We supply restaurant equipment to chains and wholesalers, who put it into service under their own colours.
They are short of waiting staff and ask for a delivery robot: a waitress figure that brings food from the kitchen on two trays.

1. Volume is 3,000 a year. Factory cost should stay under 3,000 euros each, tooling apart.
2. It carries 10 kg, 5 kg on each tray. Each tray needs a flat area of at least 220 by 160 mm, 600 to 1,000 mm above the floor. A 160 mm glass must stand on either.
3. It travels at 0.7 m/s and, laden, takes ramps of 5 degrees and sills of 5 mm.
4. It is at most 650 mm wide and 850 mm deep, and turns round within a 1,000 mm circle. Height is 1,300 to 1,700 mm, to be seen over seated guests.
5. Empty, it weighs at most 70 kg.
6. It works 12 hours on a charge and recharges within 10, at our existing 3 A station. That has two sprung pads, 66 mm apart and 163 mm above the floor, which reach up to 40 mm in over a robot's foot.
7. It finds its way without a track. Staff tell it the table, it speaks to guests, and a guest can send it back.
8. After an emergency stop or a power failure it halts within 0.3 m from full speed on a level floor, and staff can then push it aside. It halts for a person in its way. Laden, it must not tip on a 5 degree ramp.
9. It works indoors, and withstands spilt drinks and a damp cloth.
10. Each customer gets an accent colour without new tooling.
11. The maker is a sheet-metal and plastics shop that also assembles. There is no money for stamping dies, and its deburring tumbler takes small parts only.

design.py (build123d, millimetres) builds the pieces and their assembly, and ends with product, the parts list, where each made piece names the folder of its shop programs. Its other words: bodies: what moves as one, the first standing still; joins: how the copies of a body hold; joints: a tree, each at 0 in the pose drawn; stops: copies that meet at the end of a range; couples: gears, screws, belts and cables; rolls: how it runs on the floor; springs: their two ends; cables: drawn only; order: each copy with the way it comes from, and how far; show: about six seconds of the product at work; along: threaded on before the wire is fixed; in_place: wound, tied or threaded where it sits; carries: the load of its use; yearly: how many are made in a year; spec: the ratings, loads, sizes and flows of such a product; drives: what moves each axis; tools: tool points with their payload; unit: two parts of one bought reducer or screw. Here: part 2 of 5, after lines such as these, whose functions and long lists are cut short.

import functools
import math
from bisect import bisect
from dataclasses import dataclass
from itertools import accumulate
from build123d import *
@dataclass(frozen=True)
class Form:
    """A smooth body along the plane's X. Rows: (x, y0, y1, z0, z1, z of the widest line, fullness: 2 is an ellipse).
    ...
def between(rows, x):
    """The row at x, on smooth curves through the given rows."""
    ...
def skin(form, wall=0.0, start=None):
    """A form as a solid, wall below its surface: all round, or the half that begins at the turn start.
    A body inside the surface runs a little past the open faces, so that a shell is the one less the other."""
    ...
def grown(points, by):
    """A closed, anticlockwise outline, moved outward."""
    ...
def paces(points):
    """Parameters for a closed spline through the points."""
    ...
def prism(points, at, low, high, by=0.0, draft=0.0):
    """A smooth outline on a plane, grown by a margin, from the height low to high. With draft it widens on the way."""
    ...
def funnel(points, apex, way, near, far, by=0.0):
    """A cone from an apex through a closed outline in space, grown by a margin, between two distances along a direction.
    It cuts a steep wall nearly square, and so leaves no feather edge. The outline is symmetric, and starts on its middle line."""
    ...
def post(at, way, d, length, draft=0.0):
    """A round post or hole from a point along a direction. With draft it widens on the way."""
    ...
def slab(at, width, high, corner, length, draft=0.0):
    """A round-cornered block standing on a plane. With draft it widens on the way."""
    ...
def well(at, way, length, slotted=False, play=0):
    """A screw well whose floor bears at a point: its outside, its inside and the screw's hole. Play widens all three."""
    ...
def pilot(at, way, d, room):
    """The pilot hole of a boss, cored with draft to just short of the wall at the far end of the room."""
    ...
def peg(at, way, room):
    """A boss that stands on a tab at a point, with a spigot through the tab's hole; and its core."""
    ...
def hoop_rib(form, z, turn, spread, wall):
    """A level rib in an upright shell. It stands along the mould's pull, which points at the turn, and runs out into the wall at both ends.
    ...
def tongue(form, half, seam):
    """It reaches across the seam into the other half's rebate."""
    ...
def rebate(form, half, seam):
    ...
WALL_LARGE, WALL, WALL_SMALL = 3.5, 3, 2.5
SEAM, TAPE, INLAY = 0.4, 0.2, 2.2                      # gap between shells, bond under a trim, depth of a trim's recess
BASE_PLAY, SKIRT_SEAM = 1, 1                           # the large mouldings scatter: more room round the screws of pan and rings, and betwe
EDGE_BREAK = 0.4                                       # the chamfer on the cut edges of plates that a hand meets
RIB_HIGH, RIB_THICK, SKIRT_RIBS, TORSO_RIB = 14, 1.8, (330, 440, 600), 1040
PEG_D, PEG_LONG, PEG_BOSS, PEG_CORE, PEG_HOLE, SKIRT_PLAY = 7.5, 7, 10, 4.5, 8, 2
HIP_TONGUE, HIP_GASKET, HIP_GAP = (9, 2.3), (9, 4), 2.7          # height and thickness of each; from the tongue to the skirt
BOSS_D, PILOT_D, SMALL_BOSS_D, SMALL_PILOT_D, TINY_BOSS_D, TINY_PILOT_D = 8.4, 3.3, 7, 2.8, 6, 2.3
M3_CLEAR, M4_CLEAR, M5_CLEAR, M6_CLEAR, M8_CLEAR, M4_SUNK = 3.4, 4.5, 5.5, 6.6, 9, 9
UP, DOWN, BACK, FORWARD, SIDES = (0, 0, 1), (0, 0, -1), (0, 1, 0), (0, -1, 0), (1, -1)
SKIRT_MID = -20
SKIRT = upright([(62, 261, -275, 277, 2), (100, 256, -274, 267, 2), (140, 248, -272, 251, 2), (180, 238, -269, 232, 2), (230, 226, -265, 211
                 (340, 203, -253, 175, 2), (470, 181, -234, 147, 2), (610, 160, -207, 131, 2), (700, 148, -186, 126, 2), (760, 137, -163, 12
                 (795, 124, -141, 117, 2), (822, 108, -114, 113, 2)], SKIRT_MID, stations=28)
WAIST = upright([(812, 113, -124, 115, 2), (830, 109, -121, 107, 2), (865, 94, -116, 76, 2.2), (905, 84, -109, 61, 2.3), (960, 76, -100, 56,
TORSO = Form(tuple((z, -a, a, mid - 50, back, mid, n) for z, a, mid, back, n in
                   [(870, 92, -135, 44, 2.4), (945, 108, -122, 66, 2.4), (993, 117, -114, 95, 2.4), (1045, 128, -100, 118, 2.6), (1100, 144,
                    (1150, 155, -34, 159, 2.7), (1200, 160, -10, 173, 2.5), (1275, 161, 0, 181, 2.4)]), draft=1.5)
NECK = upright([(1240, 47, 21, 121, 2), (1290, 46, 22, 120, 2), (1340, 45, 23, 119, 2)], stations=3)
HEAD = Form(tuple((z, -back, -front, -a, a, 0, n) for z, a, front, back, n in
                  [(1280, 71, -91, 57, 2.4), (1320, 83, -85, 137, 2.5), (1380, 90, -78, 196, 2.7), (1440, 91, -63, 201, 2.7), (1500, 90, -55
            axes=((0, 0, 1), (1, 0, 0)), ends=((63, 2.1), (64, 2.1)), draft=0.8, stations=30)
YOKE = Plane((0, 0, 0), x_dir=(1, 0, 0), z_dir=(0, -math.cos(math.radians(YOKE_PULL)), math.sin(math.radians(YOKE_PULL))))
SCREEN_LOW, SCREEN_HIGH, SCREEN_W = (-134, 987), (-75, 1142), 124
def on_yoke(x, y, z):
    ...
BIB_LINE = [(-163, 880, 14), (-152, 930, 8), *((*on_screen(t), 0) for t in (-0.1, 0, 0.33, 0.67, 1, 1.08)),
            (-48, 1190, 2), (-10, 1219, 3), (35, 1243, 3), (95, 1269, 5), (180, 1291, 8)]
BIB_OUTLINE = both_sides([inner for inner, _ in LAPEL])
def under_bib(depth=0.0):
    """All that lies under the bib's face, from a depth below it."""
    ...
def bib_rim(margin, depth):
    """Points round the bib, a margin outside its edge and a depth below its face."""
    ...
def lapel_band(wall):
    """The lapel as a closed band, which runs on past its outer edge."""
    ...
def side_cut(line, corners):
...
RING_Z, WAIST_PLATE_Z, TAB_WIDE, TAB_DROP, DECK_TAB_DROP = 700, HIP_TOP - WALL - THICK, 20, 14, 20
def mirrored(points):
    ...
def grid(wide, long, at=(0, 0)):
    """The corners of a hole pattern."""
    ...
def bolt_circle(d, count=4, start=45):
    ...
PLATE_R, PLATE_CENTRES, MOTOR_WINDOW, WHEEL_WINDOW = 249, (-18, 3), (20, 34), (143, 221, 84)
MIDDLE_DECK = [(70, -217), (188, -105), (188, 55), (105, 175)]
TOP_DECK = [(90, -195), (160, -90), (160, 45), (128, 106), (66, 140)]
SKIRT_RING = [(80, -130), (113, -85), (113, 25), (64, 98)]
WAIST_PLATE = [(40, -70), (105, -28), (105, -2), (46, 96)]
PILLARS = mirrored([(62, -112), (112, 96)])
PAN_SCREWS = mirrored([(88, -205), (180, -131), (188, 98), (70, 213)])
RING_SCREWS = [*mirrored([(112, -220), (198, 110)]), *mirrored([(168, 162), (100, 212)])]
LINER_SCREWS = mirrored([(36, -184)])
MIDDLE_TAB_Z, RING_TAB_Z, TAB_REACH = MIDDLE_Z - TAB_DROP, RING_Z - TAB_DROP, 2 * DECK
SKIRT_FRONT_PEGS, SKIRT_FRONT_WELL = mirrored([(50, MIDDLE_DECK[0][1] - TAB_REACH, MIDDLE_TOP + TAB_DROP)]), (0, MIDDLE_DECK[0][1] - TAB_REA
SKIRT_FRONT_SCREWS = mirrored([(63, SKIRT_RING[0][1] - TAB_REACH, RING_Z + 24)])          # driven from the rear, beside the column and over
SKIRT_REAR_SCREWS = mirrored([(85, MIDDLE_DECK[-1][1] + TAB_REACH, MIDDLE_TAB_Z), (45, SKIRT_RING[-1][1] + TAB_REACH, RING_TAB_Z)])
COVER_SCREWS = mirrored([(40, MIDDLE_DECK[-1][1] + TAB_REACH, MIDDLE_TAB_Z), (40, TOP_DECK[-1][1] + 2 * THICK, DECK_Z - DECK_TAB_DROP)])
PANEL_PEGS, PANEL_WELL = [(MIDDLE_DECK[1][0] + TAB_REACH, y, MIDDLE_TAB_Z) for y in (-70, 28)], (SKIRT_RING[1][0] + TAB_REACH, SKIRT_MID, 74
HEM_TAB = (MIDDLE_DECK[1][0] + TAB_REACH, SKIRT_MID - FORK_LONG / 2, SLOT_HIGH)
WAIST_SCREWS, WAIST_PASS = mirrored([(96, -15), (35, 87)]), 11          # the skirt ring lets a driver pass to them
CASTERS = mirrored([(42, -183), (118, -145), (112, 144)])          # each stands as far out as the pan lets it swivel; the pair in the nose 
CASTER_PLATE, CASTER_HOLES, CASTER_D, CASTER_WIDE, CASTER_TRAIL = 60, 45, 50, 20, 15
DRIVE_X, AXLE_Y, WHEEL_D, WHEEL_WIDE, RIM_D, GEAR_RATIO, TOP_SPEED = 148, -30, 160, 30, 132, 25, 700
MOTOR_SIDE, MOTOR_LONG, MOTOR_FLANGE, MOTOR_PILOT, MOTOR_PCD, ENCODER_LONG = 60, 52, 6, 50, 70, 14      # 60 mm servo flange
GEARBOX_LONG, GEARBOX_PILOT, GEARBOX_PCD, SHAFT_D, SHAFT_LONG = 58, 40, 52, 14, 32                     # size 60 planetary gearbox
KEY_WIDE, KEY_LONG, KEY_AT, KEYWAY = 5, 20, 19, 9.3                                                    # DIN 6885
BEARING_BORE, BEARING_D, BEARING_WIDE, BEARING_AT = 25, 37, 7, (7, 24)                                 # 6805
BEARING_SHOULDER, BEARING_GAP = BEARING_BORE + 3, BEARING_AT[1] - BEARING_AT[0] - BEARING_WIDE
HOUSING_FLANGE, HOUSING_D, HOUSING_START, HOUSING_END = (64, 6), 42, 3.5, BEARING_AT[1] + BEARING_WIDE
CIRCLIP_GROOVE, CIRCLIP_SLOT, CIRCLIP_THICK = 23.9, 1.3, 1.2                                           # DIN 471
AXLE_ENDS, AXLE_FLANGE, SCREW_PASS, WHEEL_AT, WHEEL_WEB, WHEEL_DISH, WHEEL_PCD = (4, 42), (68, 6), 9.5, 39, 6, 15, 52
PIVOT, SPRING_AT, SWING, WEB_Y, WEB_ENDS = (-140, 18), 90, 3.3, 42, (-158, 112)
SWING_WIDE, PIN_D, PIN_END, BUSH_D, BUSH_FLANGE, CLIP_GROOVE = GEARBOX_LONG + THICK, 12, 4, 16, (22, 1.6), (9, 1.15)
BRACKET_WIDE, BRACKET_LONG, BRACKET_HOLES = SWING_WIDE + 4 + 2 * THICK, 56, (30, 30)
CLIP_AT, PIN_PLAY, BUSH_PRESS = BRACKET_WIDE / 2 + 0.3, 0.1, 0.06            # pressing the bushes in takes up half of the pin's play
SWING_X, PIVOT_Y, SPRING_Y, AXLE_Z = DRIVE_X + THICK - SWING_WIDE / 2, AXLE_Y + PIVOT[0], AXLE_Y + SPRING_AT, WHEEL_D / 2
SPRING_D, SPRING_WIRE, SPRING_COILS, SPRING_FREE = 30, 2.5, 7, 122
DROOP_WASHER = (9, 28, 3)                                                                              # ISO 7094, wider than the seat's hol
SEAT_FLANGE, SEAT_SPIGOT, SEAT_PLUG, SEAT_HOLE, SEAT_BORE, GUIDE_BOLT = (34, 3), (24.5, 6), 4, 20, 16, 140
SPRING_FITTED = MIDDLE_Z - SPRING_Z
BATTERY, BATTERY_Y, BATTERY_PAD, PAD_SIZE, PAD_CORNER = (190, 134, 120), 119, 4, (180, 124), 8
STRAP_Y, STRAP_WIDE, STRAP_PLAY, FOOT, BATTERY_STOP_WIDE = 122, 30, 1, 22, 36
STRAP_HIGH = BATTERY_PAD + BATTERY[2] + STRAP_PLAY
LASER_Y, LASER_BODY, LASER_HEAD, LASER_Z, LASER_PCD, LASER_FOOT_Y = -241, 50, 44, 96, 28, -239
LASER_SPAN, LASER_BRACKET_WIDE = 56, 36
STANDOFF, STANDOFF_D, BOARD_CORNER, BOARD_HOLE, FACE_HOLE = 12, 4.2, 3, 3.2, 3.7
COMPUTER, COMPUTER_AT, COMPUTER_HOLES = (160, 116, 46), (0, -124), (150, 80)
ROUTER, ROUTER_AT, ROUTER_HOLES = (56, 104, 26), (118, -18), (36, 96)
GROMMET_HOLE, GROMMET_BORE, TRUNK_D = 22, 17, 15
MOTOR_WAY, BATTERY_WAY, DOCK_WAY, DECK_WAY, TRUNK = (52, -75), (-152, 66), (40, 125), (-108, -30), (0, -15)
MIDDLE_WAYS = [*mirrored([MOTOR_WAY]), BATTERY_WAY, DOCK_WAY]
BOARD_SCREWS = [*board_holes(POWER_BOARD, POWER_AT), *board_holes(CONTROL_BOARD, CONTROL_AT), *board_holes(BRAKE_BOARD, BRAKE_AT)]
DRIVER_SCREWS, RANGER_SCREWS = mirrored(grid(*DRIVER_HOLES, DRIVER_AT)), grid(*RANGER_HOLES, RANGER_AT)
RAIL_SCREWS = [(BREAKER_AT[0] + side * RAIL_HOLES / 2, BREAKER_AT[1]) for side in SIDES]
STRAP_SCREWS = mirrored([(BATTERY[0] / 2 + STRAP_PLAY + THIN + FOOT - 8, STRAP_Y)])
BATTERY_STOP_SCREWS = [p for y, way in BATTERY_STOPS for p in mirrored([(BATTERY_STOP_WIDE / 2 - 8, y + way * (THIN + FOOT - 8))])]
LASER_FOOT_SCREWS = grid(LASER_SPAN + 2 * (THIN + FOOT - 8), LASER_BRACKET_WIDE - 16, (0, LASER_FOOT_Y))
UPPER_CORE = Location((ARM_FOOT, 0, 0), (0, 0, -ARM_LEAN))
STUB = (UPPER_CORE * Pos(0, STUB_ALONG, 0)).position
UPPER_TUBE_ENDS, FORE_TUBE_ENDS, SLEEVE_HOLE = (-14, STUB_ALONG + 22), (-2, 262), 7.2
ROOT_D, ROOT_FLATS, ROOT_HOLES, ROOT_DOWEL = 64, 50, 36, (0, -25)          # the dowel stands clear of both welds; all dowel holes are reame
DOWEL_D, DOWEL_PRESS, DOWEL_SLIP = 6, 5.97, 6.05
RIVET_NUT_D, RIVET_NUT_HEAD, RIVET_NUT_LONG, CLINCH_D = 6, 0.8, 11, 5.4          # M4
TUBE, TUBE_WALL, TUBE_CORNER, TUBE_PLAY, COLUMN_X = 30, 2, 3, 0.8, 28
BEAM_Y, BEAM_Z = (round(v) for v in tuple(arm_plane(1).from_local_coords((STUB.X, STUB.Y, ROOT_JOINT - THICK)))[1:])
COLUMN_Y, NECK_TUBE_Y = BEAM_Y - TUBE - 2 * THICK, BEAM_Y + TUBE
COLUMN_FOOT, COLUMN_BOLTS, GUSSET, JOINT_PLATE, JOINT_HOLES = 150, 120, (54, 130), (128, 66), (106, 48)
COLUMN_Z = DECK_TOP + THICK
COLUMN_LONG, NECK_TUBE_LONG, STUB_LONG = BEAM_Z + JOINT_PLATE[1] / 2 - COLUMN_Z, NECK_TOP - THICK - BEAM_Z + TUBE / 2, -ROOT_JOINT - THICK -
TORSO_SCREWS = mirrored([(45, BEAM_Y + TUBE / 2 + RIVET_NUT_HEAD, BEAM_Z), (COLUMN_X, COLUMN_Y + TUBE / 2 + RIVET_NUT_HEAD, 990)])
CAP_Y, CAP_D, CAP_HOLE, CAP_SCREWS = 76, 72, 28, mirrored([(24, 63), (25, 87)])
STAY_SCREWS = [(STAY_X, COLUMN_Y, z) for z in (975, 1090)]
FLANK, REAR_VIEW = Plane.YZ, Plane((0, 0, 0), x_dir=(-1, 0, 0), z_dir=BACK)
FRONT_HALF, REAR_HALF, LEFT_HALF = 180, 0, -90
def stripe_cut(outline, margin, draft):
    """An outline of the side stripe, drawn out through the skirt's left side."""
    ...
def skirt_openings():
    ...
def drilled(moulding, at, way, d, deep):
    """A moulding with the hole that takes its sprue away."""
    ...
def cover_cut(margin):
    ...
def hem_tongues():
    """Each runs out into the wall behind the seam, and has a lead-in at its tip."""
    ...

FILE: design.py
@functools.cache
def skirt_rear_moulding():
    room = skin(SKIRT, WALL_LARGE, REAR_HALF)
    outsides, insides, holes = zip(*(well(at, BACK, 45, slotted=at[2] > MIDDLE_Z) for at in SKIRT_REAR_SCREWS))
    ribs = [hoop_rib(SKIRT, z, REAR_HALF + 90, 31, WALL_LARGE) for z in SKIRT_RIBS[1:]]
    dock = [(side * DOCK_SCREW_X, DOCK_Y - 4, DOCK_Z) for side in SIDES]
    with BuildPart() as skirt:
        add(skin(SKIRT, 0, REAR_HALF))
        add(room - [*outsides, *ribs, *(post(at, BACK, SMALL_BOSS_D, 30, 1) for at in dock)], mode=Mode.SUBTRACT)
        split(bisect_by=Plane((0, SKIRT_MID + SKIRT_SEAM / 2, 0), z_dir=BACK))
        split(bisect_by=Plane((0, SLOT_END, SLOT_LOW + 1), z_dir=(0, -0.009, 1)))
        split(bisect_by=HIP_SEAM.offset(-SKIRT_PLAY / 2), keep=Keep.BOTTOM)
        with BuildSketch(FLANK) as slot:
            Polygon((-40, 130), (SLOT_END, 130), (SLOT_END, SLOT_HIGH - 0.5), (-40, SLOT_HIGH + 1.3), align=None)
            fillet(slot.vertices().sort_by_distance((SLOT_END, SLOT_HIGH, 0))[0], SLOT_CORNER)
        extrude(amount=270, both=True, mode=Mode.SUBTRACT)
        add([*skirt_openings(), cover_cut(SEAM), *insides, *holes], mode=Mode.SUBTRACT)
        add(hem_tongues())
        add(slab(Plane((0, DOCK_Y, DOCK_Z), x_dir=(-1, 0, 0), z_dir=BACK), DOCK_NOSE[0] + 0.6, DOCK_NOSE[1] + 0.6, 5, 40, 1), mode=Mode.SUBTRACT)
        add([pilot(at, BACK, SMALL_PILOT_D, room) for at in dock], mode=Mode.SUBTRACT)
    return skirt.part


def make_skirt_rear():
    return drilled(skirt_rear_moulding(), *FINGER_HOLE)


def make_rear_cover():
    outsides, insides, holes = zip(*(well(at, BACK, 45) for at in COVER_SCREWS))
    with BuildPart() as cover:
        add(skin(SKIRT, 0, REAR_HALF) & cover_cut(0))
        add(skin(SKIRT, WALL, REAR_HALF) - outsides, mode=Mode.SUBTRACT)
        add([*insides, *holes], mode=Mode.SUBTRACT)
        add([slab(Plane((0, 140, COVER_Z + 12 * k), x_dir=(-1, 0, 0), z_dir=BACK), 70, 3, 1.4, 80, 0.5) for k in range(-3, 4)], mode=Mode.SUBTRACT)
    return cover.part


@functools.cache
def make_side_panel_left():
    """The panel in the skirt's side, on two pegs and a screw under the stripe. Its sunken flange carries the stripe, and is held behind the skirt."""
    room, (outside, inside, hole) = skin(SKIRT, WALL, LEFT_HALF), well(PANEL_WELL, (1, 0, 0), 30, slotted=True)
    pegs, cores = zip(*(peg(at, (1, 0, 0), room) for at in PANEL_PEGS))
    ribs = [hoop_rib(SKIRT, z, LEFT_HALF + 90, 28, WALL) for z in SKIRT_RIBS]
    raised = skin(SKIRT, 0, LEFT_HALF) & stripe_cut(STRIPE_INNER, -SEAM, -1)
    with BuildPart() as panel:
        add(skin(SKIRT, STRIPE_DEEP, LEFT_HALF) & stripe_cut(STRIPE_OUTER, PANEL_FLANGE, 1))
        add(raised)
        add(skin(SKIRT, STRIPE_DEEP + WALL, LEFT_HALF) + (room & stripe_cut(STRIPE_INNER, -SEAM - WALL, -1)) - [outside, *pegs, *ribs], mode=Mode.SUBTRACT)
        add([inside, hole, *cores], mode=Mode.SUBTRACT)
    return panel.part


@functools.cache
def make_stripe_left():
    with BuildPart() as stripe:
        add(skin(SKIRT, -0.3, LEFT_HALF) & stripe_cut(STRIPE_OUTER, -SEAM, 1))
        add(stripe_cut(STRIPE_INNER, 0, -1), mode=Mode.SUBTRACT)
        add(skin(SKIRT, STRIPE_DEEP - TAPE, LEFT_HALF), mode=Mode.SUBTRACT)
    return stripe.part


def other_hand(piece):
    with BuildPart() as twin:
        mirror(piece, about=Plane.YZ)
    return twin.part


def make_side_panel_right():
    return other_hand(make_side_panel_left())


def make_stripe_right():
    return other_hand(make_stripe_left())


@functools.cache
def skirt_mouth():
    """The inner edge of the skirt's top, seen from above."""
    edge = skin(SKIRT, WALL_LARGE).split(HIP_SEAM.offset(-SKIRT_PLAY / 2), Keep.BOTTOM).faces().sort_by(Axis.Z)[-1].outer_wire()
    return sorted(((p.X, p.Y) for k in range(24) for p in [edge @ (k / 24)]), key=lambda p: math.atan2(p[1], p[0]))


def in_mouth(inset, draft=0.6):
    """An upright body, an inset inside the skirt's mouth at the height of the seam's middle. With draft it widens upward."""
    reach = 40
    ends = [HIP_SEAM.origin.Z + way * math.copysign(reach, draft) for way in (-1, 1)]
    return prism(skirt_mouth(), Plane.XY, *ends, -inset - reach * math.tan(math.radians(abs(draft))), abs(draft))


def make_hip_collar():
    """Its tongue hangs inside the skirt's top, and carries the gasket."""
    (long, thick), under_top = HIP_TONGUE, Plane.XY.offset(HIP_TOP - WALL)
    with BuildPart() as hip:
        add(skin(SKIRT))
        split(bisect_by=Plane.XY.offset(HIP_TOP), keep=Keep.BOTTOM)
        add(skin(SKIRT, WALL).split(under_top, Keep.BOTTOM), mode=Mode.SUBTRACT)
        split(bisect_by=HIP_SEAM.offset(SKIRT_PLAY / 2))
        add((in_mouth(HIP_GAP) - in_mouth(HIP_GAP + thick, -0.6)).split(HIP_SEAM.offset(-long)).split(under_top.offset(1), Keep.BOTTOM) & skin(SKIRT, WALL / 2))
        for down in (-1, WALL + 1):
            with BuildSketch(Plane.XY.offset(HIP_TOP - down)):
                Ellipse(*(half + down / 60 for half in HIP_OPENING))
        loft(mode=Mode.SUBTRACT)
        add([post((x, y, HIP_TOP), DOWN, M4_CLEAR, WALL, 1) for x, y in WAIST_SCREWS], mode=Mode.SUBTRACT)
    return hip.part


def make_hip_gasket():
    (wide, thick), top = HIP_GASKET, SKIRT_PLAY / 2 - 0.5
    with BuildPart() as gasket:
        add(in_mouth(HIP_GAP - thick))
        add(in_mouth(HIP_GAP), mode=Mode.SUBTRACT)
        split(bisect_by=HIP_SEAM.offset(top), keep=Keep.BOTTOM)
        split(bisect_by=HIP_SEAM.offset(top - wide))
    return gasket.part


def make_waist():
    room = skin(WAIST, WALL)
    with BuildPart() as waist:
        add(skin(WAIST))
        add(room - [post((x, y, HIP_TOP - 1), UP, BOSS_D, 60, 1) for x, y in WAIST_SCREWS], mode=Mode.SUBTRACT)
        split(bisect_by=Plane.XY.offset(HIP_TOP))
        split(bisect_by=Plane.XY.offset(WAIST_TOP), keep=Keep.BOTTOM)
        add([pilot((x, y, HIP_TOP), UP, PILOT_D, room) for x, y in WAIST_SCREWS], mode=Mode.SUBTRACT)
    return waist.part


# ---------------------------------------------------------------- torso, neck and head

def shoulder_holes():
    """The holes that the arms' sleeves pass, cored straight out to each side."""
    at, wall = arm_plane(1), skin(TORSO, WALL / 2, REAR_HALF)
    rays = [Axis(at.from_local_coords((STUB.X + x, STUB.Y + y, 0)), at.z_dir) for x, y in bolt_circle(SLEEVE_D + 3, 12)]
    edge = [max((p for p, _ in wall.find_intersection_points(ray)), key=lambda p: p.X) for ray in rays]
    left = prism([(p.Y, p.Z) for p in edge], FLANK, 60, 215, -1, 1)
    return [left, left.mirror(Plane.YZ)]


def speaker_screws():
    """The ends of the speaker's bosses, on the switch panel."""
    return [(x, y, -WALL - SPEAKER_BOSS) for x, y in grid(SPEAKER_HOLES, SPEAKER_HOLES, (0, SPEAKER_Z - POCKET_Z))]


@functools.cache
def torso_shell():
    """The back and sides of the torso, before the holes for the shoulders. The switches and the speaker pass through its pocket's floor."""
    def pocket(wall):
        return slab(Plane((0, POCKET_Y - wall, POCKET_Z), x_dir=(-1, 0, 0), z_dir=BACK), POCKET_SIZE[0] + 2 * wall, POCKET_SIZE[1] + 2 * wall, POCKET_CORNER + wall, 60, 2)

    outsides, insides, holes = zip(*(well(at, BACK, 90) for at in TORSO_SCREWS + nape_screws()))
    bosses = [SWITCH_PANEL.from_local_coords((x, y, -15)) for x, y in grid(*SWITCH_PANEL_HOLES)]
    with BuildPart() as torso:
        add(skin(TORSO, 0, REAR_HALF))
        add(skin(TORSO, WALL, REAR_HALF) - [pocket(WALL), hoop_rib(TORSO, TORSO_RIB, REAR_HALF + 90, 50, WALL), *(post(at, BACK, SMALL_BOSS_D, 10, 1) for at in bosses)], mode=Mode.SUBTRACT)
        add(behind_lapel(SEAM + 0.2), mode=Mode.INTERSECT)
        add(side_cut(TORSO_HEM, [(110, 800), (-140, 800)]), mode=Mode.SUBTRACT)
        add([outside & skin(TORSO, WALL / 2, REAR_HALF) for outside in outsides])
        add([pocket(0), *insides, *holes, *(post(at, BACK, SMALL_PILOT_D, 13) for at in bosses)], mode=Mode.SUBTRACT)
        with BuildSketch(REAR_VIEW.offset(POCKET_Y)):
            with Locations(*mirrored([(SWITCH_X, SWITCH_Z)])):
                Circle(SWITCH_PASS / 2)
            with Locations((0, SPEAKER_Z)):
                RectangleRounded(SPEAKER_HOLES + 11, SPEAKER_HOLES + 11, 5)
        extrude(amount=-WALL, mode=Mode.SUBTRACT)
    return torso.part


def make_torso():
    with BuildPart() as torso:
        add(drilled(torso_shell(), *TORSO_SPRUE_HOLE))
        add(shoulder_holes(), mode=Mode.SUBTRACT)
    return torso.part


def make_switch_panel():
    """It lies in the torso's pocket, and comes out with both switches and the speaker. The stop button stands on its hollow pedestal."""
    stop_at, power_at = mirrored([(SWITCH_X, SWITCH_Z - POCKET_Z)])
    with BuildPart() as panel:
        with BuildSketch(Plane.XY.offset(-WALL)):
            RectangleRounded(POCKET_SIZE[0] - 2 * SEAM, POCKET_SIZE[1] - 2 * SEAM, POCKET_CORNER - SEAM)
        extrude(amount=WALL, taper=2)
        add([post(at, UP, TINY_BOSS_D, SPEAKER_BOSS + 1, 1) for at in speaker_screws()])
        add([post(at, UP, TINY_PILOT_D, SPEAKER_BOSS + 1) for at in speaker_screws()], mode=Mode.SUBTRACT)
        add(post((*stop_at, STOP_RISE), DOWN, STOP_PEDESTAL, STOP_RISE, 1.5))
        fillet(panel.edges().group_by(Axis.Z)[-1], 2)
        add([post((*stop_at, STOP_RISE - WALL), DOWN, STOP_PEDESTAL - 2 * WALL_SMALL, STOP_RISE, 1.5), post((*stop_at, STOP_RISE), DOWN, STOP_HOLE, WALL)], mode=Mode.SUBTRACT)
        with BuildSketch():
            with Locations(power_at):
                Circle(POWER_HOLE / 2)
            with Locations(*grid(*SWITCH_PANEL_HOLES)):
                Circle(1.9)
            with Locations((0, SPEAKER_Z - POCKET_Z)):
                with GridLocations(0, 7, 1, 5):
                    SlotOverall(30, 3)
        extrude(amount=-WALL, mode=Mode.SUBTRACT)
    return panel.part


def yoke_lugs():
    """Each lug of the lapel: its station, and the middle of its underside."""
    return [(side * station, YOKE.from_local_coords((side * x, s, h))) for side in SIDES for station, (x, s), h in LAPEL_LUGS]


@functools.cache
def plain_lapel():
    return lapel_band(WALL) - behind_lapel(0)


@functools.cache
def lapel_lugs():
    """Each lug with the rib that ties it to the lapel; its plane (X toward the lapel, Y along the pull), and the rib's crest in that plane."""
    lip, lugs = bib_rim(0, WALL + 0.6), []
    for k, foot in yoke_lugs():
        toward = (lip[k] - foot) - YOKE.z_dir * (lip[k] - foot).dot(YOKE.z_dir)
        rib = Plane(foot, x_dir=toward, z_dir=toward.cross(YOKE.z_dir))
        top = rib.to_local_coords(lip[k])
        wall = [(min(x for p, _ in plain_lapel().find_intersection_points(Axis(foot + YOKE.z_dir * h, toward)) if (x := rib.to_local_coords(p).X) > 0) + 1.6, h)
                for h in (0, top.Y / 2, top.Y - 3)]
        crest = [(0, LUG_HIGH), (top.X - 3, LUG_HIGH), (top.X - 2, top.Y - 1.5), (top.X + 0.3, top.Y), (top.X + 1.5, top.Y + 1.5)]
        outline = [(0, 0), *wall, (top.X + 3.5, top.Y + 1.5), *crest[::-1]]
        flanks = [Wire.make_polygon([rib.from_local_coords((x, h, side * (LUG_RIB / 2 + h / 90))) for x, h in outline]) for side in SIDES]
        with BuildPart() as lug:
            add([Solid.make_loft(flanks, ruled=True), post(foot, YOKE.z_dir, 8.4, LUG_HIGH, 1)])
            add(post(foot, YOKE.z_dir, 4, LUG_HIGH, -0.6), mode=Mode.SUBTRACT)
        lugs.append((lug.part, rib, crest))
    return lugs


def make_lapel():
    with BuildPart() as lapel:
        add(plain_lapel())
        add([lug for lug, _, _ in lapel_lugs()])
    return lapel.part


def make_bib():
    room = under_bib(WALL)
    bosses = [foot + YOKE.z_dir * LUG_HIGH for _, foot in yoke_lugs()]
    window = [SCREEN.from_local_coords((x * SCREEN_W / 2, y * SCREEN_H / 2, 0)) for x, y in ((-1, -1), (1, -1), (1, 1), (-1, 1))]
    with BuildPart() as bib:
        add(under_bib() & prism(BIB_OUTLINE, YOKE, 830, 1050))
        add(room - [post(at, YOKE.z_dir, SMALL_BOSS_D, 50, 1) for at in bosses], mode=Mode.SUBTRACT)
        with BuildSketch(YOKE.offset(860)):
            Polygon(*((p.X, p.Y) for p in map(YOKE.to_local_coords, window)), align=None)
            with Locations((0, on_yoke(0, CAP_Y - 2, between(BIB_LINE, CAP_Y - 2)[1]).Y)):
                Circle(NECK_HOLE / 2)
        extrude(amount=240, mode=Mode.SUBTRACT)
        add([pilot(at, YOKE.z_dir, SMALL_PILOT_D, room) for at in bosses], mode=Mode.SUBTRACT)
    return bib.part


def make_neck_collar():
    def flare(wall):
        rings = [(h + (wall > 0) * (1 if h == 0 else -1) * 0.2, y, a - wall, b - wall) for h, y, a, b in COLLAR_RINGS]
        return Solid.make_loft([NECK_SEAM.offset(h) * Pos(0, y) * Wire.make_ellipse(a, b) for h, y, a, b in rings])

    with BuildPart() as collar:
        add(flare(0))
        add(flare(WALL_SMALL), mode=Mode.SUBTRACT)
        add(under_bib(-TAPE), mode=Mode.SUBTRACT)
    return collar.part


def make_neck():
    with BuildPart() as neck:
        add(skin(NECK))
        split(bisect_by=Plane.XY.offset(NECK_TOP + WALL_SMALL), keep=Keep.BOTTOM)
        add(skin(NECK, WALL_SMALL).split(Plane.XY.offset(NECK_TOP), Keep.BOTTOM), mode=Mode.SUBTRACT)
        split(bisect_by=NECK_SEAM.offset(-2))
        with BuildSketch(Plane.XY.offset(NECK_TOP)):
            with Locations((0, NECK_TUBE_Y)):
                Circle(CAP_HOLE / 2)
            with Locations(*CAP_SCREWS):
                Circle(NECK_SLEEVE / 2 + 0.1)
        extrude(amount=WALL_SMALL, mode=Mode.SUBTRACT)
    return neck.part


def visor_cut(margin):
    return funnel(VISOR, VISOR_APEX, FORWARD, 60, 150, margin)


def ear_cut(margin):
    return prism(EAR, FLANK, 70, 100, margin, 2)


HEAD_SEAM = Plane((SEAM / 2, 0, 0), z_dir=(-1, 0, 0))


@functools.cache
def head_half():
    outsides, insides, holes = zip(*(well((HEAD_BRACKET_X, y, z), (1, 0, 0), 35) for y, z in HEAD_SCREWS))
    with BuildPart() as head:
        add(skin(HEAD, 0, 0))
        add(ear_cut(0) - skin(HEAD, INLAY, 0), mode=Mode.SUBTRACT)
        add(skin(HEAD, WALL_SMALL, 0) - (ear_cut(WALL_SMALL) - skin(HEAD, INLAY + WALL_SMALL, 0)) - outsides, mode=Mode.SUBTRACT)
        split(bisect_by=FLANK.offset(SEAM / 2))
        add([visor_cut(0), skin(NECK, -0.6)], mode=Mode.SUBTRACT)
        add([*insides, *holes], mode=Mode.SUBTRACT)
    return head.part


def make_head_left():
    """Its tongue stops short of the visor and the neck."""
    apex, (_, _, _, front, back, *_) = Vector(VISOR_APEX), NECK.rows[0]
    face = Face(Wire.make_polygon([apex, *(apex + (Vector(VISOR[k]) - apex) * 2 for k in (0, len(VISOR) // 2))]))
    openings = [Solid.extrude(Pos(-10, 6) * face, (20, 0, 0)), Solid.make_box(20, back - front + 8, 100, Plane((-10, front - 4, NECK_TOP - 70)))]
    with BuildPart() as head:
        add(head_half())
        add(tongue(HEAD, 0, HEAD_SEAM) - openings)
    return head.part


def make_head_right():
    return other_hand(head_half() - rebate(HEAD, 0, HEAD_SEAM))


def visor_bosses():
    return [(x, FACE_Y - FACE_SPACER - BOARD, FACE_Z + z) for x, z in FACE_HOLES]


def make_visor():
    face = Form(HEAD.rows, HEAD.axes, HEAD.ends, 0, HEAD.stations)
    room = skin(face, WALL_SMALL, -90)
    with BuildPart() as visor:
        add(skin(face, 0, -90) & visor_cut(-SEAM))
        add(room - [post(at, FORWARD, SMALL_BOSS_D, 40, 0.6) for at in visor_bosses()], mode=Mode.SUBTRACT)
        add([pilot(at, FORWARD, SMALL_PILOT_D, room) for at in visor_bosses()], mode=Mode.SUBTRACT)
        split(bisect_by=VISOR_GATE)
    return visor.part


def ear_crescent(margin):
    """What the crescent takes of the ear's recess."""
    with BuildPart() as crescent:
        with BuildSketch(FLANK.offset(70)):
            with Locations((EAR_TRIM_FRONT - margin, EAR_TRIM_AT[1])):
                Rectangle(50, 100, align=(Align.MIN, Align.CENTER))
            with Locations(EAR_TRIM_AT):
                Ellipse(EAR_TRIM_R + 2 - margin, EAR_TRIM_R - 2 - margin, mode=Mode.SUBTRACT)
        extrude(amount=30)
    return crescent.part


@functools.cache
def make_ear_cover_left():
    with BuildPart() as cover:
        add(skin(HEAD, 0, 0) & ear_cut(-0.3))
        add([skin(HEAD, INLAY - TAPE, 0), ear_crescent(0.3)], mode=Mode.SUBTRACT)
    return cover.part


@functools.cache
def make_ear_trim_left():
    with BuildPart() as trim:
        add(skin(HEAD, 0.6, 0) & ear_cut(-0.3))
        add(ear_crescent(0), mode=Mode.INTERSECT)
        add(skin(HEAD, INLAY - TAPE, 0), mode=Mode.SUBTRACT)
    return trim.part


def make_ear_cover_right():
    return other_hand(make_ear_cover_left())


def make_ear_trim_right():
    return other_hand(make_ear_trim_left())


# ---------------------------------------------------------------- arm shells, in the arm's plane

OUTER_HALF, INNER_HALF = 0, 180


def upper_screws(z):
    return [(UPPER_CORE * Pos(0, along, z)).position for along in UPPER_SCREWS]


def forearm_screws(z):
    return [Vector(x, 0, z - FOREARM_IN) for x in FOREARM_SCREWS]


def arm_panel_cut(margin):
    return prism(ARM_PANEL, Plane.XY, 4, 45, margin - 0.7, 2)


def forearm_panel_cut(margin):
    """It flares across the forearm, so that the recess leaves no feather edge on the steep flanks."""
    def outline(rise):
        points = [(p.X, p.Y * (1 + rise / FOREARM_PANEL_FLARE), FOREARM_PANEL_Z + rise) for p in grown(FOREARM_PANEL, margin + rise * math.tan(math.radians(2)))]
        return Wire(Edge.make_spline(points, periodic=True, parameters=paces(FOREARM_PANEL)))

    return Solid.make_loft([outline(-15), outline(25)], ruled=True)


def hand_cut(half, margin):
    """What the hand's pad takes of each half of the forearm."""
    if half == INNER_HALF:
        return funnel([*HAND, *((x, -y, z) for x, y, z in HAND[-2:0:-1])], HAND_APEX, DOWN, 14, 70, margin)
    return slab(Plane((HAND_WRAP - 20, 0, -4 - FOREARM_IN)), 40 + 2 * margin, 100, 2, 40, 2)


def arm_seam(half, z=0):
    """The plane of a half's seam."""
    way = -1 if half == OUTER_HALF else 1
    return Plane((0, 0, z - way * SEAM / 2), z_dir=(0, 0, way))


def forearm_lap(margin):
    """The stretch where the forearm's halves lap, between the hand's pad and the elbow."""
    return Solid.make_box(FOREARM_LAP[1] - FOREARM_LAP[0] + 2 * margin, 140, 20, Plane((FOREARM_LAP[0] - margin, -70, -FOREARM_IN - 10)))


def recessed(form, half, cut, backing):
    """The outside and the room of a half shell with a trim's recess in it. Within the backing, the wall steps in behind the recess."""
    return (skin(form, 0, half) - (cut - skin(form, INLAY, half)),
            skin(form, WALL_SMALL, half) - (backing - skin(form, INLAY + WALL_SMALL, half)))

@functools.cache
def make_upper_arm_outer_left():
    outside, room = recessed(UPPER_ARM, OUTER_HALF, arm_panel_cut(0), arm_panel_cut(WALL_SMALL))
    outsides, insides, holes = zip(*(well(at, UP, 30) for at in upper_screws(ARM_TUBE / 2)))
    with BuildPart() as shell:
        add(outside)
        add(room - [*outsides, post((*ELBOW_CAP_AT, ELBOW_CAP_SEAT - WALL_SMALL - 2), UP, ELBOW_CAP_D + 4, 15, 1)], mode=Mode.SUBTRACT)
        split(bisect_by=Plane.XY.offset(SEAM / 2))
        add(tongue(UPPER_ARM, OUTER_HALF, arm_seam(OUTER_HALF)))
        add([*insides, *holes, post((*ELBOW_CAP_AT, ELBOW_CAP_SEAT - 2), UP, ELBOW_CAP_D + 0.3, 15, 1)], mode=Mode.SUBTRACT)
    return shell.part


@functools.cache
def make_upper_arm_inner_left():
    room, bosses, sleeve_end = skin(UPPER_ARM, WALL_SMALL, INNER_HALF), upper_screws(-ARM_TUBE / 2), Vector(STUB.X, STUB.Y, SLEEVE_END)
    with BuildPart() as shell:
        add(skin(UPPER_ARM, 0, INNER_HALF))
        split(bisect_by=Plane.XY.offset(-SEAM / 2), keep=Keep.BOTTOM)
        add(post(sleeve_end, UP, SLEEVE_D, -SLEEVE_END - 14, 0.7))
        add(room + post(sleeve_end, UP, SLEEVE_D - 2 * WALL_SMALL, -SLEEVE_END - 11, 0.7) - [post(at, DOWN, SMALL_BOSS_D, 25, 1) for at in bosses], mode=Mode.SUBTRACT)
        add(rebate(UPPER_ARM, INNER_HALF, arm_seam(INNER_HALF)), mode=Mode.SUBTRACT)
        add(slab(Plane((-32, 2, -40)), 84, ARM_TUBE + 7, 3, 41, 1), mode=Mode.SUBTRACT)
        add([pilot(at, DOWN, SMALL_PILOT_D, room) for at in bosses], mode=Mode.SUBTRACT)
    return shell.part


@functools.cache
def make_forearm_outer_left():
    backing = Solid.extrude(Face(Wire.make_polygon([(x, -70, z) for x, z in FOREARM_BACKING])), (0, 140, 0))
    outside, room = recessed(FOREARM, OUTER_HALF, forearm_panel_cut(0) + hand_cut(OUTER_HALF, 0), backing + hand_cut(OUTER_HALF, 2 * WALL_SMALL))
    outsides, insides, holes = zip(*(well(at, UP, 30) for at in forearm_screws(ARM_TUBE / 2)))
    with BuildPart() as shell:
        add(outside)
        add(room - outsides, mode=Mode.SUBTRACT)
        split(bisect_by=Plane.XY.offset(SEAM / 2 - FOREARM_IN))
        add(tongue(FOREARM, OUTER_HALF, arm_seam(OUTER_HALF, -FOREARM_IN)) & forearm_lap(0))
        split(bisect_by=Plane((-16, 0, 0), z_dir=(1, 0, 0.03)), keep=Keep.BOTTOM)
        add([skin(UPPER_ARM, -0.8), *insides, *holes], mode=Mode.SUBTRACT)
    return shell.part


@functools.cache
def make_forearm_inner_left():
    outside, room = recessed(FOREARM, INNER_HALF, hand_cut(INNER_HALF, 0), hand_cut(INNER_HALF, WALL))
    bosses = forearm_screws(-ARM_TUBE / 2)
    with BuildPart() as shell:
        add(outside)
        add(room - [post(at, DOWN, SMALL_BOSS_D, 30, 1) for at in bosses], mode=Mode.SUBTRACT)
        split(bisect_by=Plane.XY.offset(-SEAM / 2 - FOREARM_IN), keep=Keep.BOTTOM)
        add(rebate(FOREARM, INNER_HALF, arm_seam(INNER_HALF, -FOREARM_IN)) & forearm_lap(SEAM), mode=Mode.SUBTRACT)
        add(slab(Plane((LUG_X, 7 - LUG_RISE, -70)), LUG_WIDE + 2, 9, 1, 25, 1), mode=Mode.SUBTRACT)
        add([pilot(at, DOWN, SMALL_PILOT_D, skin(FOREARM, WALL_SMALL, INNER_HALF)) for at in bosses], mode=Mode.SUBTRACT)
    return shell.part


@functools.cache
def make_arm_panel_left():
    with BuildPart() as panel:
        add(skin(UPPER_ARM, 0, OUTER_HALF) & arm_panel_cut(-0.3))
        add([skin(UPPER_ARM, INLAY - TAPE, OUTER_HALF), post((*ELBOW_CAP_AT, 10), UP, ELBOW_CAP_D + 0.5, 30)], mode=Mode.SUBTRACT)
    return panel.part


@functools.cache
def make_forearm_panel_left():
    with BuildPart() as panel:
        add(skin(FOREARM, 0, OUTER_HALF) & forearm_panel_cut(-0.3))
        add([skin(FOREARM, INLAY - TAPE, OUTER_HALF), post((60, -5, 20), DOWN, 215, 50, 1)], mode=Mode.SUBTRACT)
    return panel.part


@functools.cache
def make_hand_pad_left():
    parting = Plane.XY.offset(-SEAM - FOREARM_IN)
    with BuildPart() as pad:
        add(skin(FOREARM))
        add(hand_cut(INNER_HALF, -0.3).split(parting, Keep.BOTTOM) + hand_cut(OUTER_HALF, -0.3), mode=Mode.INTERSECT)
        add(skin(FOREARM, INLAY - TAPE), mode=Mode.SUBTRACT)
    return pad.part


def make_upper_arm_outer_right():
    return other_hand(make_upper_arm_outer_left())


def make_upper_arm_inner_right():
    return other_hand(make_upper_arm_inner_left())


def make_forearm_outer_right():
    return other_hand(make_forearm_outer_left())


def make_forearm_inner_right():
    return other_hand(make_forearm_inner_left())


def make_arm_panel_right():
    return other_hand(make_arm_panel_left())


def make_forearm_panel_right():
    return other_hand(make_forearm_panel_left())


def make_hand_pad_right():
    return other_hand(make_hand_pad_left())


# ---------------------------------------------------------------- sheet and tube

def fold(edge, width, thick, angle=90):
    """A bend of one thickness' radius, and the plane of the leg beyond it.
    Both planes lie on the bend's inside, with X along the bend and Y leading on; the sheet is below them."""
    hinge = Axis(edge.from_local_coords((0, 0, thick)), edge.x_dir)
    start = Plane(edge.from_local_coords((0, 0, -thick / 2)), edge.x_dir, edge.y_dir) * Face.make_rect(width, thick)
    leg = Plane(hinge.position - edge.z_dir.rotate(hinge, angle) * thick, edge.x_dir, edge.z_dir.rotate(hinge, angle))
    return Solid.revolve(start, angle, hinge), leg


def edge_at(at, onward, inward):
    """The plane where a bend starts: the sheet runs onward, and turns inward."""
    return Plane(at, Vector(onward).cross(Vector(inward)), inward)


def tab(edge, width, thick, length, holes=(), d=0, angle=90, corner=5, play=0):
    """A bent tab with round corners, and holes measured from the bend's end. With play they are slots."""
    bend, leg = fold(edge, width, thick, angle)
    with BuildPart() as part:
        with BuildSketch(leg) as outline:
            Rectangle(width, length, align=(Align.CENTER, Align.MIN))
            fillet(outline.vertices().group_by(Axis.Y)[-1], corner)
            for at in holes:
                with Locations(at):
                    if play:
                        SlotOverall(d + 2 * play, d, rotation=90, mode=Mode.SUBTRACT)
                    else:
                        Circle(d / 2, mode=Mode.SUBTRACT)
        extrude(amount=-thick)
        add(bend)
    return part.part


def skirt_tab(at, way, z, thick, d, play=0):
    """The tab, bent up or down from the edge of the deck at a height, whose outer face holds a screw or peg of the skirt."""
    up = at[2] > z
    edge, along = edge_at(Vector(*at[:2], thick * up) - Vector(way) * 2 * thick, way, UP if up else DOWN), abs(at[2] - z - thick * up) - thick
    return tab(edge, TAB_WIDE, thick, along + d / 2 + play + 6, [(0, along)], d, play=play)


def deck_outline(half):
    with BuildSketch() as outline:
        Polygon(*half, *((-x, y) for x, y in half[::-1]), align=None)
        fillet(outline.vertices(), 8)
    return outline.sketch


def holes(*groups):
    """Holes in the sketch in hand; each group is a diameter and its places."""
    for d, places in groups:
        with Locations(*places):
            Circle(d / 2, mode=Mode.SUBTRACT)


def skirt_tabs(z):
    """The tabs of the deck at a height: tapped where the screw comes from outside, slotted where it comes from within."""
    kinds = [(SKIRT_FRONT_SCREWS, FORWARD, M4_CLEAR, SKIRT_PLAY), (SKIRT_FRONT_PEGS, FORWARD, PEG_HOLE, 0), ([SKIRT_FRONT_WELL], FORWARD, 4, 0), (SKIRT_REAR_SCREWS + COVER_SCREWS, BACK, 4, 0),
             *(([(side * x, y, h) for x, y, h in places], (side, 0, 0), d, 0) for side in SIDES for places, d in ((PANEL_PEGS, PEG_HOLE), ([PANEL_WELL], 4)))]
    return [skirt_tab(at, way, z, DECK, d, play) for places, way, d, play in kinds for at in places if abs(at[2] - z) < 60]


def column_holes():
    """Windows with play for the tubes, which lie against their front edges."""
    with Locations(*mirrored([(COLUMN_X, COLUMN_Y + TUBE_PLAY / 2)])):
        RectangleRounded(TUBE + TUBE_PLAY, TUBE + TUBE_PLAY, TUBE_CORNER - 0.5, mode=Mode.SUBTRACT)


def square_tube(at, side, length):
    with BuildPart() as tube:
        with BuildSketch(at):
            RectangleRounded(side, side, TUBE_CORNER)
            RectangleRounded(side - 2 * TUBE_WALL, side - 2 * TUBE_WALL, TUBE_CORNER - TUBE_WALL, mode=Mode.SUBTRACT)
        extrude(amount=length)
    return tube.part


def turned(*profile):
    """A body of revolution about z, from corners (diameter, z) or (diameter, z, chamfer)."""
    with BuildPart() as part:
        with BuildSketch(Plane.XZ) as half:
            Polygon(*((p[0] / 2, p[1]) for p in profile), align=None)
            for d, z, size in (p for p in profile if len(p) == 3):
                chamfer(half.vertices().sort_by_distance((d / 2, z, 0))[0], size)
        revolve(axis=Axis.Z)
    return part.part


# ---------------------------------------------------------------- chassis

def bracket_screws():
    return mirrored(grid(*BRACKET_HOLES, (SWING_X, PIVOT_Y)))


def caster_screws():
    return [p for at in CASTERS for p in grid(CASTER_HOLES, CASTER_HOLES, at)]


def free_contours(plate):
    """The outline and the windows on both faces of a plate, without its screw holes."""
    return [wire for face in plate.faces().filter_by(Plane.XY) for wire in face.wires() if max(wire.bounding_box().size) > 2 * M8_CLEAR]


def finished(blank, bevel=()):
    """A cut plate with its edges broken, and its bevel if it has one."""
    with BuildPart() as plate:
        add(blank)
        chamfer([edge for wire in free_contours(plate.part) for edge in wire.edges()], EDGE_BREAK)
        if bevel:
            add(bevel, mode=Mode.SUBTRACT)
    return plate.part


def bottom_plate_blank():
    with BuildPart() as plate:
        with BuildSketch() as outline:
            with Locations((0, sum(PLATE_CENTRES) / 2)):
                SlotCenterToCenter(PLATE_CENTRES[1] - PLATE_CENTRES[0], 2 * PLATE_R, rotation=90)
            (near, narrow), (step, far, wide) = MOTOR_WINDOW, WHEEL_WINDOW
            window = [(near, -narrow), (step, -narrow), (step, -wide), (far, -wide), (far, wide), (step, wide), (step, narrow), (near, narrow)]
            for side in SIDES:
                Polygon(*((side * x, AXLE_Y + side * y) for x, y in window), align=None, mode=Mode.SUBTRACT)
                for x, radius in ((near, 3), (step, 3), (far, 10)):
                    fillet(outline.vertices().filter_by_position(Axis.X, side * x - 0.1, side * x + 0.1), radius)
            holes((M8_CLEAR, PILLARS), (DROOP_WASHER[1] + 2, mirrored([(SWING_X, SPRING_Y)])), (6, caster_screws() + bracket_screws()),
                  (4, PAN_SCREWS + RING_SCREWS + LINER_SCREWS + LASER_FOOT_SCREWS + STRAP_SCREWS + BATTERY_STOP_SCREWS))
        extrude(amount=HEAVY)
    return plate.part


def make_bottom_plate():
    return finished(bottom_plate_blank())


def make_middle_deck():
    with BuildPart() as deck:
        with BuildSketch():
            add(deck_outline(MIDDLE_DECK))
            holes((M8_CLEAR, PILLARS + mirrored([(SWING_X, SPRING_Y)])), (GROMMET_HOLE, MIDDLE_WAYS), (STANDOFF_D, BOARD_SCREWS), (4, DRIVER_SCREWS + RANGER_SCREWS + RAIL_SCREWS))
        extrude(amount=DECK)
        add(skirt_tabs(MIDDLE_Z))
        add([tab(edge_at((side * (HEM_TAB[0] - TAB_REACH), HEM_TAB[1], 0), (side, 0, 0), DOWN), TAB_WIDE, DECK, MIDDLE_Z - DECK - HEM_TAB[2], corner=2) for side in SIDES])
    return deck.part


def make_top_deck():
    with BuildPart() as deck:
        with BuildSketch():
            add(deck_outline(TOP_DECK))
            holes((M8_CLEAR, PILLARS + grid(COLUMN_BOLTS, COLUMN_BOLTS, (0, COLUMN_Y))), (GROMMET_HOLE, [DECK_WAY]), (GROMMET_HOLE + 10, [TRUNK]),
                  (STANDOFF_D, grid(*COMPUTER_HOLES, COMPUTER_AT)), (4, grid(*ROUTER_HOLES, ROUTER_AT)))
        extrude(amount=THICK)
        add([skirt_tab(at, BACK, DECK_Z, THICK, 4) for at in COVER_SCREWS if at[2] > MIDDLE_Z])
    return deck.part


def make_pillar():
    with BuildPart() as pillar:
        with BuildSketch():
            RegularPolygon(PILLAR_AF / 2, 6, major_radius=False)
        extrude(amount=PILLAR)
        add([post((0, 0, z), way, *size) for z, way in ((0, UP), (PILLAR, DOWN)) for size in PILLAR_TAP], mode=Mode.SUBTRACT)
    return pillar.part


def hat(span, high, wide, foot_holes, top_holes=()):
    """A 2 mm bridge across x, with a foot on each side. span and high are inside."""
    with BuildPart() as part:
        with BuildSketch(Plane.XY.offset(high)):
            Rectangle(span - 2 * THIN, wide)
            if top_holes:
                holes((M3_CLEAR, top_holes))
        extrude(amount=THIN)
        for side in SIDES:
            bend, leg = fold(edge_at((side * (span / 2 - THIN), 0, high), (side, 0, 0), DOWN), wide, THIN)
            with BuildSketch(leg):
                Rectangle(wide, high - 3 * THIN, align=(Align.CENTER, Align.MIN))
            extrude(amount=-THIN)
            add(bend)
            add(tab(edge_at((side * (span / 2 + THIN), 0, 2 * THIN), DOWN, (side, 0, 0)), wide, THIN, FOOT - THIN, [(y, FOOT - THIN - 8) for y in foot_holes], M4_CLEAR))
    return part.part


def make_battery_strap():
    """The battery slides out under it to the rear."""
    return hat(BATTERY[0] + 2 * STRAP_PLAY, STRAP_HIGH, STRAP_WIDE, [0])


def make_laser_bracket():
    seats = [(x, y + LASER_Y - LASER_FOOT_Y) for x, y in bolt_circle(LASER_PCD, 3, 90)]
    return hat(LASER_SPAN, LASER_Z - PLATE_TOP - THIN, LASER_BRACKET_WIDE, [side * (LASER_BRACKET_WIDE / 2 - 8) for side in SIDES], seats)


def make_battery_stop():
    with BuildPart() as stop:
        with BuildSketch() as foot:
            with Locations((2 * THIN, 0)):
                Rectangle(FOOT - THIN, BATTERY_STOP_WIDE, align=(Align.MIN, Align.CENTER))
            fillet(foot.vertices().group_by(Axis.X)[-1], 5)
            holes((M4_CLEAR, [(THIN + FOOT - 8, side * (BATTERY_STOP_WIDE / 2 - 8)) for side in SIDES]))
        extrude(amount=THIN)
        add(tab(edge_at((2 * THIN, 0, THIN), (-1, 0, 0), UP), BATTERY_STOP_WIDE, THIN, 26))
    return stop.part


def make_battery_pad():
    with BuildPart() as pad:
        with BuildSketch():
            RectangleRounded(*PAD_SIZE, PAD_CORNER)
        extrude(amount=BATTERY_PAD)
    return pad.part


# ---------------------------------------------------------------- drives

@functools.cache
def make_swing_arm_left():
    """A channel over the gearbox. Its deep cheek carries gearbox and hub, both cheeks the pivot's bushes, its web the spring."""
    (front, rear), inner, nose = WEB_ENDS, 2 * THICK - SWING_WIDE, PIVOT[1] - 14
    top, short = WEB_Y - THICK, -MOTOR_SIDE / 2 - 20
    with BuildPart() as arm:
        with BuildSketch(Plane.XZ.offset(-WEB_Y)):
            Polygon((front, inner + THICK), (rear, inner + THICK), (rear, -THICK), (front, -THICK), align=None)
            holes((SEAT_HOLE, [(SPRING_AT, SWING_X - DRIVE_X)]))
        extrude(amount=-THICK)
        with BuildSketch() as cheek:
            Polygon((front, top), (front, nose), (-60, nose), (-28, -36), (28, -36), (66, 12), (rear, 20), (rear, top), align=None)
            fillet(cheek.vertices().filter_by_position(Axis.Y, -40, top - 1), 10)
            holes((GEARBOX_PILOT + 0.2, [(0, 0)]), (M5_CLEAR, bolt_circle(GEARBOX_PCD)))
        extrude(amount=THICK)
        add(fold(edge_at(((front + rear) / 2, WEB_Y, -THICK), UP, (0, -1, 0)), rear - front, THICK)[0])
        add(tab(edge_at(((front + short) / 2, WEB_Y, inner + THICK), DOWN, (0, -1, 0)), short - front, THICK, top - nose, corner=10))
        add(post((*PIVOT, THICK), DOWN, BUSH_D, SWING_WIDE), mode=Mode.SUBTRACT)
    return arm.part


def make_swing_arm_right():
    return other_hand(make_swing_arm_left())


def make_pivot_bracket():
    flat, pivot = BRACKET_WIDE - 4 * THICK, AXLE_Z + PIVOT[1] - PLATE_TOP - 2 * THICK
    with BuildPart() as bracket:
        with BuildSketch():
            Rectangle(flat, BRACKET_LONG)
            holes((M6_CLEAR, grid(*BRACKET_HOLES)))
        extrude(amount=THICK)
        add([tab(edge_at((side * flat / 2, 0, THICK), (side, 0, 0), UP), BRACKET_LONG, THICK, pivot + 14, [(0, pivot)], PIN_D, corner=12) for side in SIDES])
    return bracket.part


def make_pivot_pin():
    d, (groove, wide), end = PIN_D - PIN_PLAY, CLIP_GROOVE, CLIP_AT
    half = [(d, end), (groove, end), (groove, end + wide), (d, end + wide), (d, end + PIN_END, 0.6), (0, end + PIN_END)]
    return turned(*((p[0], -p[1], *p[2:]) for p in half[::-1]), *half)


def make_pivot_bush():
    flange, thick = BUSH_FLANGE
    return turned((PIN_D, -THICK, 0.3), (BUSH_D + BUSH_PRESS, -THICK, 0.4), (BUSH_D + BUSH_PRESS, 0), (flange, 0), (flange, thick), (PIN_D, thick, 0.3))


def make_spring_seat():
    (flange, thick), (spigot, high) = SEAT_FLANGE, SEAT_SPIGOT
    return turned((SEAT_BORE, -SEAT_PLUG), (SEAT_HOLE - 0.2, -SEAT_PLUG, 0.5), (SEAT_HOLE - 0.2, 0), (flange, 0), (flange, thick), (spigot, thick), (spigot, thick + high, 0.5), (SEAT_BORE, thick + high))


def make_spring():
    # The coil is drawn as the room that it takes when fitted
    return turned((SPRING_D - 2 * SPRING_WIRE, 0), (SPRING_D, 0), (SPRING_D, SPRING_FITTED), (SPRING_D - 2 * SPRING_WIRE, SPRING_FITTED))


def make_bearing_housing():
    """Its spigot shares the cheek's bore with the gearbox's pilot; the standing outer rings slip in, H7, up to the rib between them."""
    (flange, thick), spigot, seat, rib = HOUSING_FLANGE, GEARBOX_PILOT, BEARING_D + 0.02, (BEARING_AT[0] + BEARING_WIDE, BEARING_AT[1])
    with BuildPart() as housing:
        add(turned((seat, HOUSING_START, 0.4), (spigot, HOUSING_START, 0.3), (spigot, THICK), (flange, THICK, 0.5), (flange, THICK + thick, 0.5), (HOUSING_D, THICK + thick),
                   (HOUSING_D, HOUSING_END, 0.5), (seat, HOUSING_END, 0.5), (seat, rib[1]), (BEARING_D - 3, rib[1]), (BEARING_D - 3, rib[0]), (seat, rib[0])))
        add([post((x, y, THICK), UP, M5_CLEAR, thick) for x, y in bolt_circle(GEARBOX_PCD)], mode=Mode.SUBTRACT)
    return housing.part


def make_bearing_spacer():
    """It backs the inner rings, so that each bearing is pressed on by that ring alone."""
    return turned((BEARING_BORE + 0.1, 0, 0.3), (BEARING_SHOULDER, 0), (BEARING_SHOULDER, BEARING_GAP), (BEARING_BORE + 0.1, BEARING_GAP, 0.3))


def make_axle():
    """It runs in the housing's bearings, slides on the gearbox's keyed shaft, and carries the wheel on its flange, whose wide holes pass the housing's screws."""
    (flange, thick), seat, groove = AXLE_FLANGE, BEARING_BORE + 0.01, (BEARING_AT[0] - CIRCLIP_SLOT, BEARING_AT[0])
    with BuildPart() as axle:
        add(turned((SHAFT_D, AXLE_ENDS[0], 0.5), (seat, AXLE_ENDS[0], 0.5), (seat, groove[0]), (CIRCLIP_GROOVE, groove[0]), (CIRCLIP_GROOVE, groove[1]), (seat, groove[1]),
                   (seat, HOUSING_END), (BEARING_SHOULDER, HOUSING_END), (BEARING_SHOULDER, WHEEL_AT - thick), (flange, WHEEL_AT - thick, 0.5), (flange, WHEEL_AT, 0.5),
                   (BEARING_BORE - 0.05, WHEEL_AT), (BEARING_BORE - 0.05, AXLE_ENDS[1], 0.5), (SHAFT_D, AXLE_ENDS[1], 0.5)))
        with BuildSketch():
            Rectangle(KEYWAY, KEY_WIDE, align=(Align.MIN, Align.CENTER))
        extrude(amount=AXLE_ENDS[1], mode=Mode.SUBTRACT)
        add([post((x, y, WHEEL_AT), DOWN, d, thick) for d, places in ((6, bolt_circle(WHEEL_PCD, 4, 0)), (SCREW_PASS, bolt_circle(GEARBOX_PCD))) for x, y in places], mode=Mode.SUBTRACT)
    return axle.part


# ---------------------------------------------------------------- column, shoulders and arm cores

def make_column_foot():
    with BuildPart() as foot:
        with BuildSketch():
            with Locations((0, COLUMN_Y)):
                RectangleRounded(COLUMN_FOOT, COLUMN_FOOT, 12)
            holes((M8_CLEAR, grid(COLUMN_BOLTS, COLUMN_BOLTS, (0, COLUMN_Y))), (GROMMET_HOLE, [TRUNK]))
        extrude(amount=THICK)
    return foot.part


def make_column_gusset():
    with BuildPart() as gusset:
        with BuildSketch():
            Polygon((0, 0), (GUSSET[0], 0), (GUSSET[0], 10), (10, GUSSET[1]), (0, GUSSET[1]), align=None)
        extrude(amount=THICK)
    return gusset.part


def make_column_tube():
    with BuildPart() as tube:
        add(square_tube(Plane.XY, TUBE, COLUMN_LONG))
        add([post((TUBE / 2, 0, z - COLUMN_Z), (-1, 0, 0), RIVET_NUT_D, TUBE) for _, _, z in STAY_SCREWS], mode=Mode.SUBTRACT)
        add(post((0, TUBE / 2, TORSO_SCREWS[1][2] - COLUMN_Z), FORWARD, RIVET_NUT_D, TUBE / 2), mode=Mode.SUBTRACT)
    return tube.part


def make_skirt_ring():
    with BuildPart() as ring:
        with BuildSketch():
            add(deck_outline(SKIRT_RING))
            column_holes()
            holes((GROMMET_HOLE, [TRUNK]), (WAIST_PASS, WAIST_SCREWS), (70, [(0, -85)]))
        extrude(amount=DECK)
        add(skirt_tabs(RING_Z))
    return ring.part


def make_waist_plate():
    with BuildPart() as plate:
        with BuildSketch():
            add(deck_outline(WAIST_PLATE))
            column_holes()
            holes((GROMMET_HOLE, [TRUNK]), (M4_CLEAR, WAIST_SCREWS))
        extrude(amount=THICK)
    return plate.part


def joint_dowels():
    return [(0, side * JOINT_HOLES[1] / 2) for side in SIDES]


def joint_plate(dowel_d):
    with BuildPart() as plate:
        with BuildSketch():
            RectangleRounded(*JOINT_PLATE, 8)
            holes((M6_CLEAR, grid(*JOINT_HOLES)), (dowel_d, joint_dowels()))
        extrude(amount=THICK)
    return plate.part


def make_column_head():
    return joint_plate(DOWEL_PRESS)


def make_beam_plate():
    return joint_plate(DOWEL_SLIP)


def root_flange(screw_d, dowel_d, thick):
    """Round, to pass the arm's sleeve, with two flats that leave room for the hand's lead."""
    with BuildPart() as flange:
        with BuildSketch() as outline:
            Circle(ROOT_D / 2)
            Rectangle(ROOT_FLATS, 2 * ROOT_D, mode=Mode.INTERSECT)
            fillet(outline.vertices(), 5)
            holes((screw_d, grid(ROOT_HOLES, ROOT_HOLES)), (dowel_d, [ROOT_DOWEL]))
        extrude(amount=thick)
    return flange.part


def make_shoulder_flange():
    return root_flange(6, DOWEL_PRESS, HEAVY)


def make_arm_flange():
    return root_flange(M6_CLEAR, DOWEL_SLIP, THICK)


def beam_end(side):
    """The plane of one of the shoulder beam's slanted ends, from the beam's middle."""
    at = arm_plane(side)
    return Plane(at.from_local_coords((side * STUB.X, STUB.Y, ROOT_JOINT - HEAVY)) - Vector(0, BEAM_Y, BEAM_Z), z_dir=at.z_dir)


def make_shoulder_beam():
    with BuildPart() as beam:
        add(square_tube(FLANK.offset(-100), TUBE, 200))
        for side in SIDES:
            split(bisect_by=beam_end(side), keep=Keep.BOTTOM)
        add([post((side * TORSO_SCREWS[0][0], TUBE / 2, 0), FORWARD, RIVET_NUT_D, TUBE / 2) for side in SIDES], mode=Mode.SUBTRACT)
    return beam.part


def make_neck_tube():
    return square_tube(Plane.XY, TUBE, NECK_TUBE_LONG)


def make_neck_cap():
    with BuildPart() as cap:
        with BuildSketch():
            with Locations((0, CAP_Y)):
                Circle(CAP_D / 2)
            holes((5, CAP_SCREWS), (GROMMET_HOLE, [(0, NECK_TUBE_Y)]))
        extrude(amount=THICK)
    return cap.part


def make_arm_stub():
    return square_tube(Plane.XY, ARM_TUBE, STUB_LONG)


def arm_tube(ends, screws):
    """Each of the shells' screws passes it in a sleeve, which goes in through the outer wall and stands on the inner one."""
    with BuildPart() as tube:
        add(square_tube(REAR_VIEW.offset(ends[0]), ARM_TUBE, ends[1] - ends[0]))
        add([post((0, y, 0), way, d, ARM_TUBE / 2) for y in screws for way, d in ((UP, SLEEVE_HOLE), (DOWN, M4_CLEAR))], mode=Mode.SUBTRACT)
    return tube.part


def make_upper_arm_tube():
    return arm_tube(UPPER_TUBE_ENDS, UPPER_SCREWS)


def make_forearm_tube():
    return arm_tube(FORE_TUBE_ENDS, [-x for x in FOREARM_SCREWS])


LUG_EDGE = edge_at((0, ARM_TUBE / 2 - LUG_RISE, -FOREARM_IN - ARM_TUBE / 2 - THICK), (0, -1, 0), DOWN)


def make_tray_lug():
    """Welded to the forearm's tube; its leg leaves the shell level."""
    with BuildPart() as lug:
        with BuildSketch(LUG_EDGE):
            Rectangle(LUG_WIDE, LUG_RISE, align=(Align.CENTER, Align.MAX))
        extrude(amount=-THICK)
        add(tab(LUG_EDGE, LUG_WIDE, THICK, LUG_LEG, LUG_HOLES, LUG_HOLE, 90 + ARM_TILT))
    return lug.part


def lug_screws():
    """The points on top of both lugs where the upper frame is screwed on from below."""
    leg = fold(LUG_EDGE, LUG_WIDE, THICK, 90 + ARM_TILT)[1]
    return [arm_plane(side).from_local_coords(leg.from_local_coords(at) + Vector(side * LUG_X, 0)) for side in SIDES for at in LUG_HOLES]


def chest_flange():
    return fold(edge_at(CHEST_ROOT, SCREEN.y_dir, -SCREEN.z_dir), DISPLAY_SIZE[0], THIN, CHEST_ANGLE)
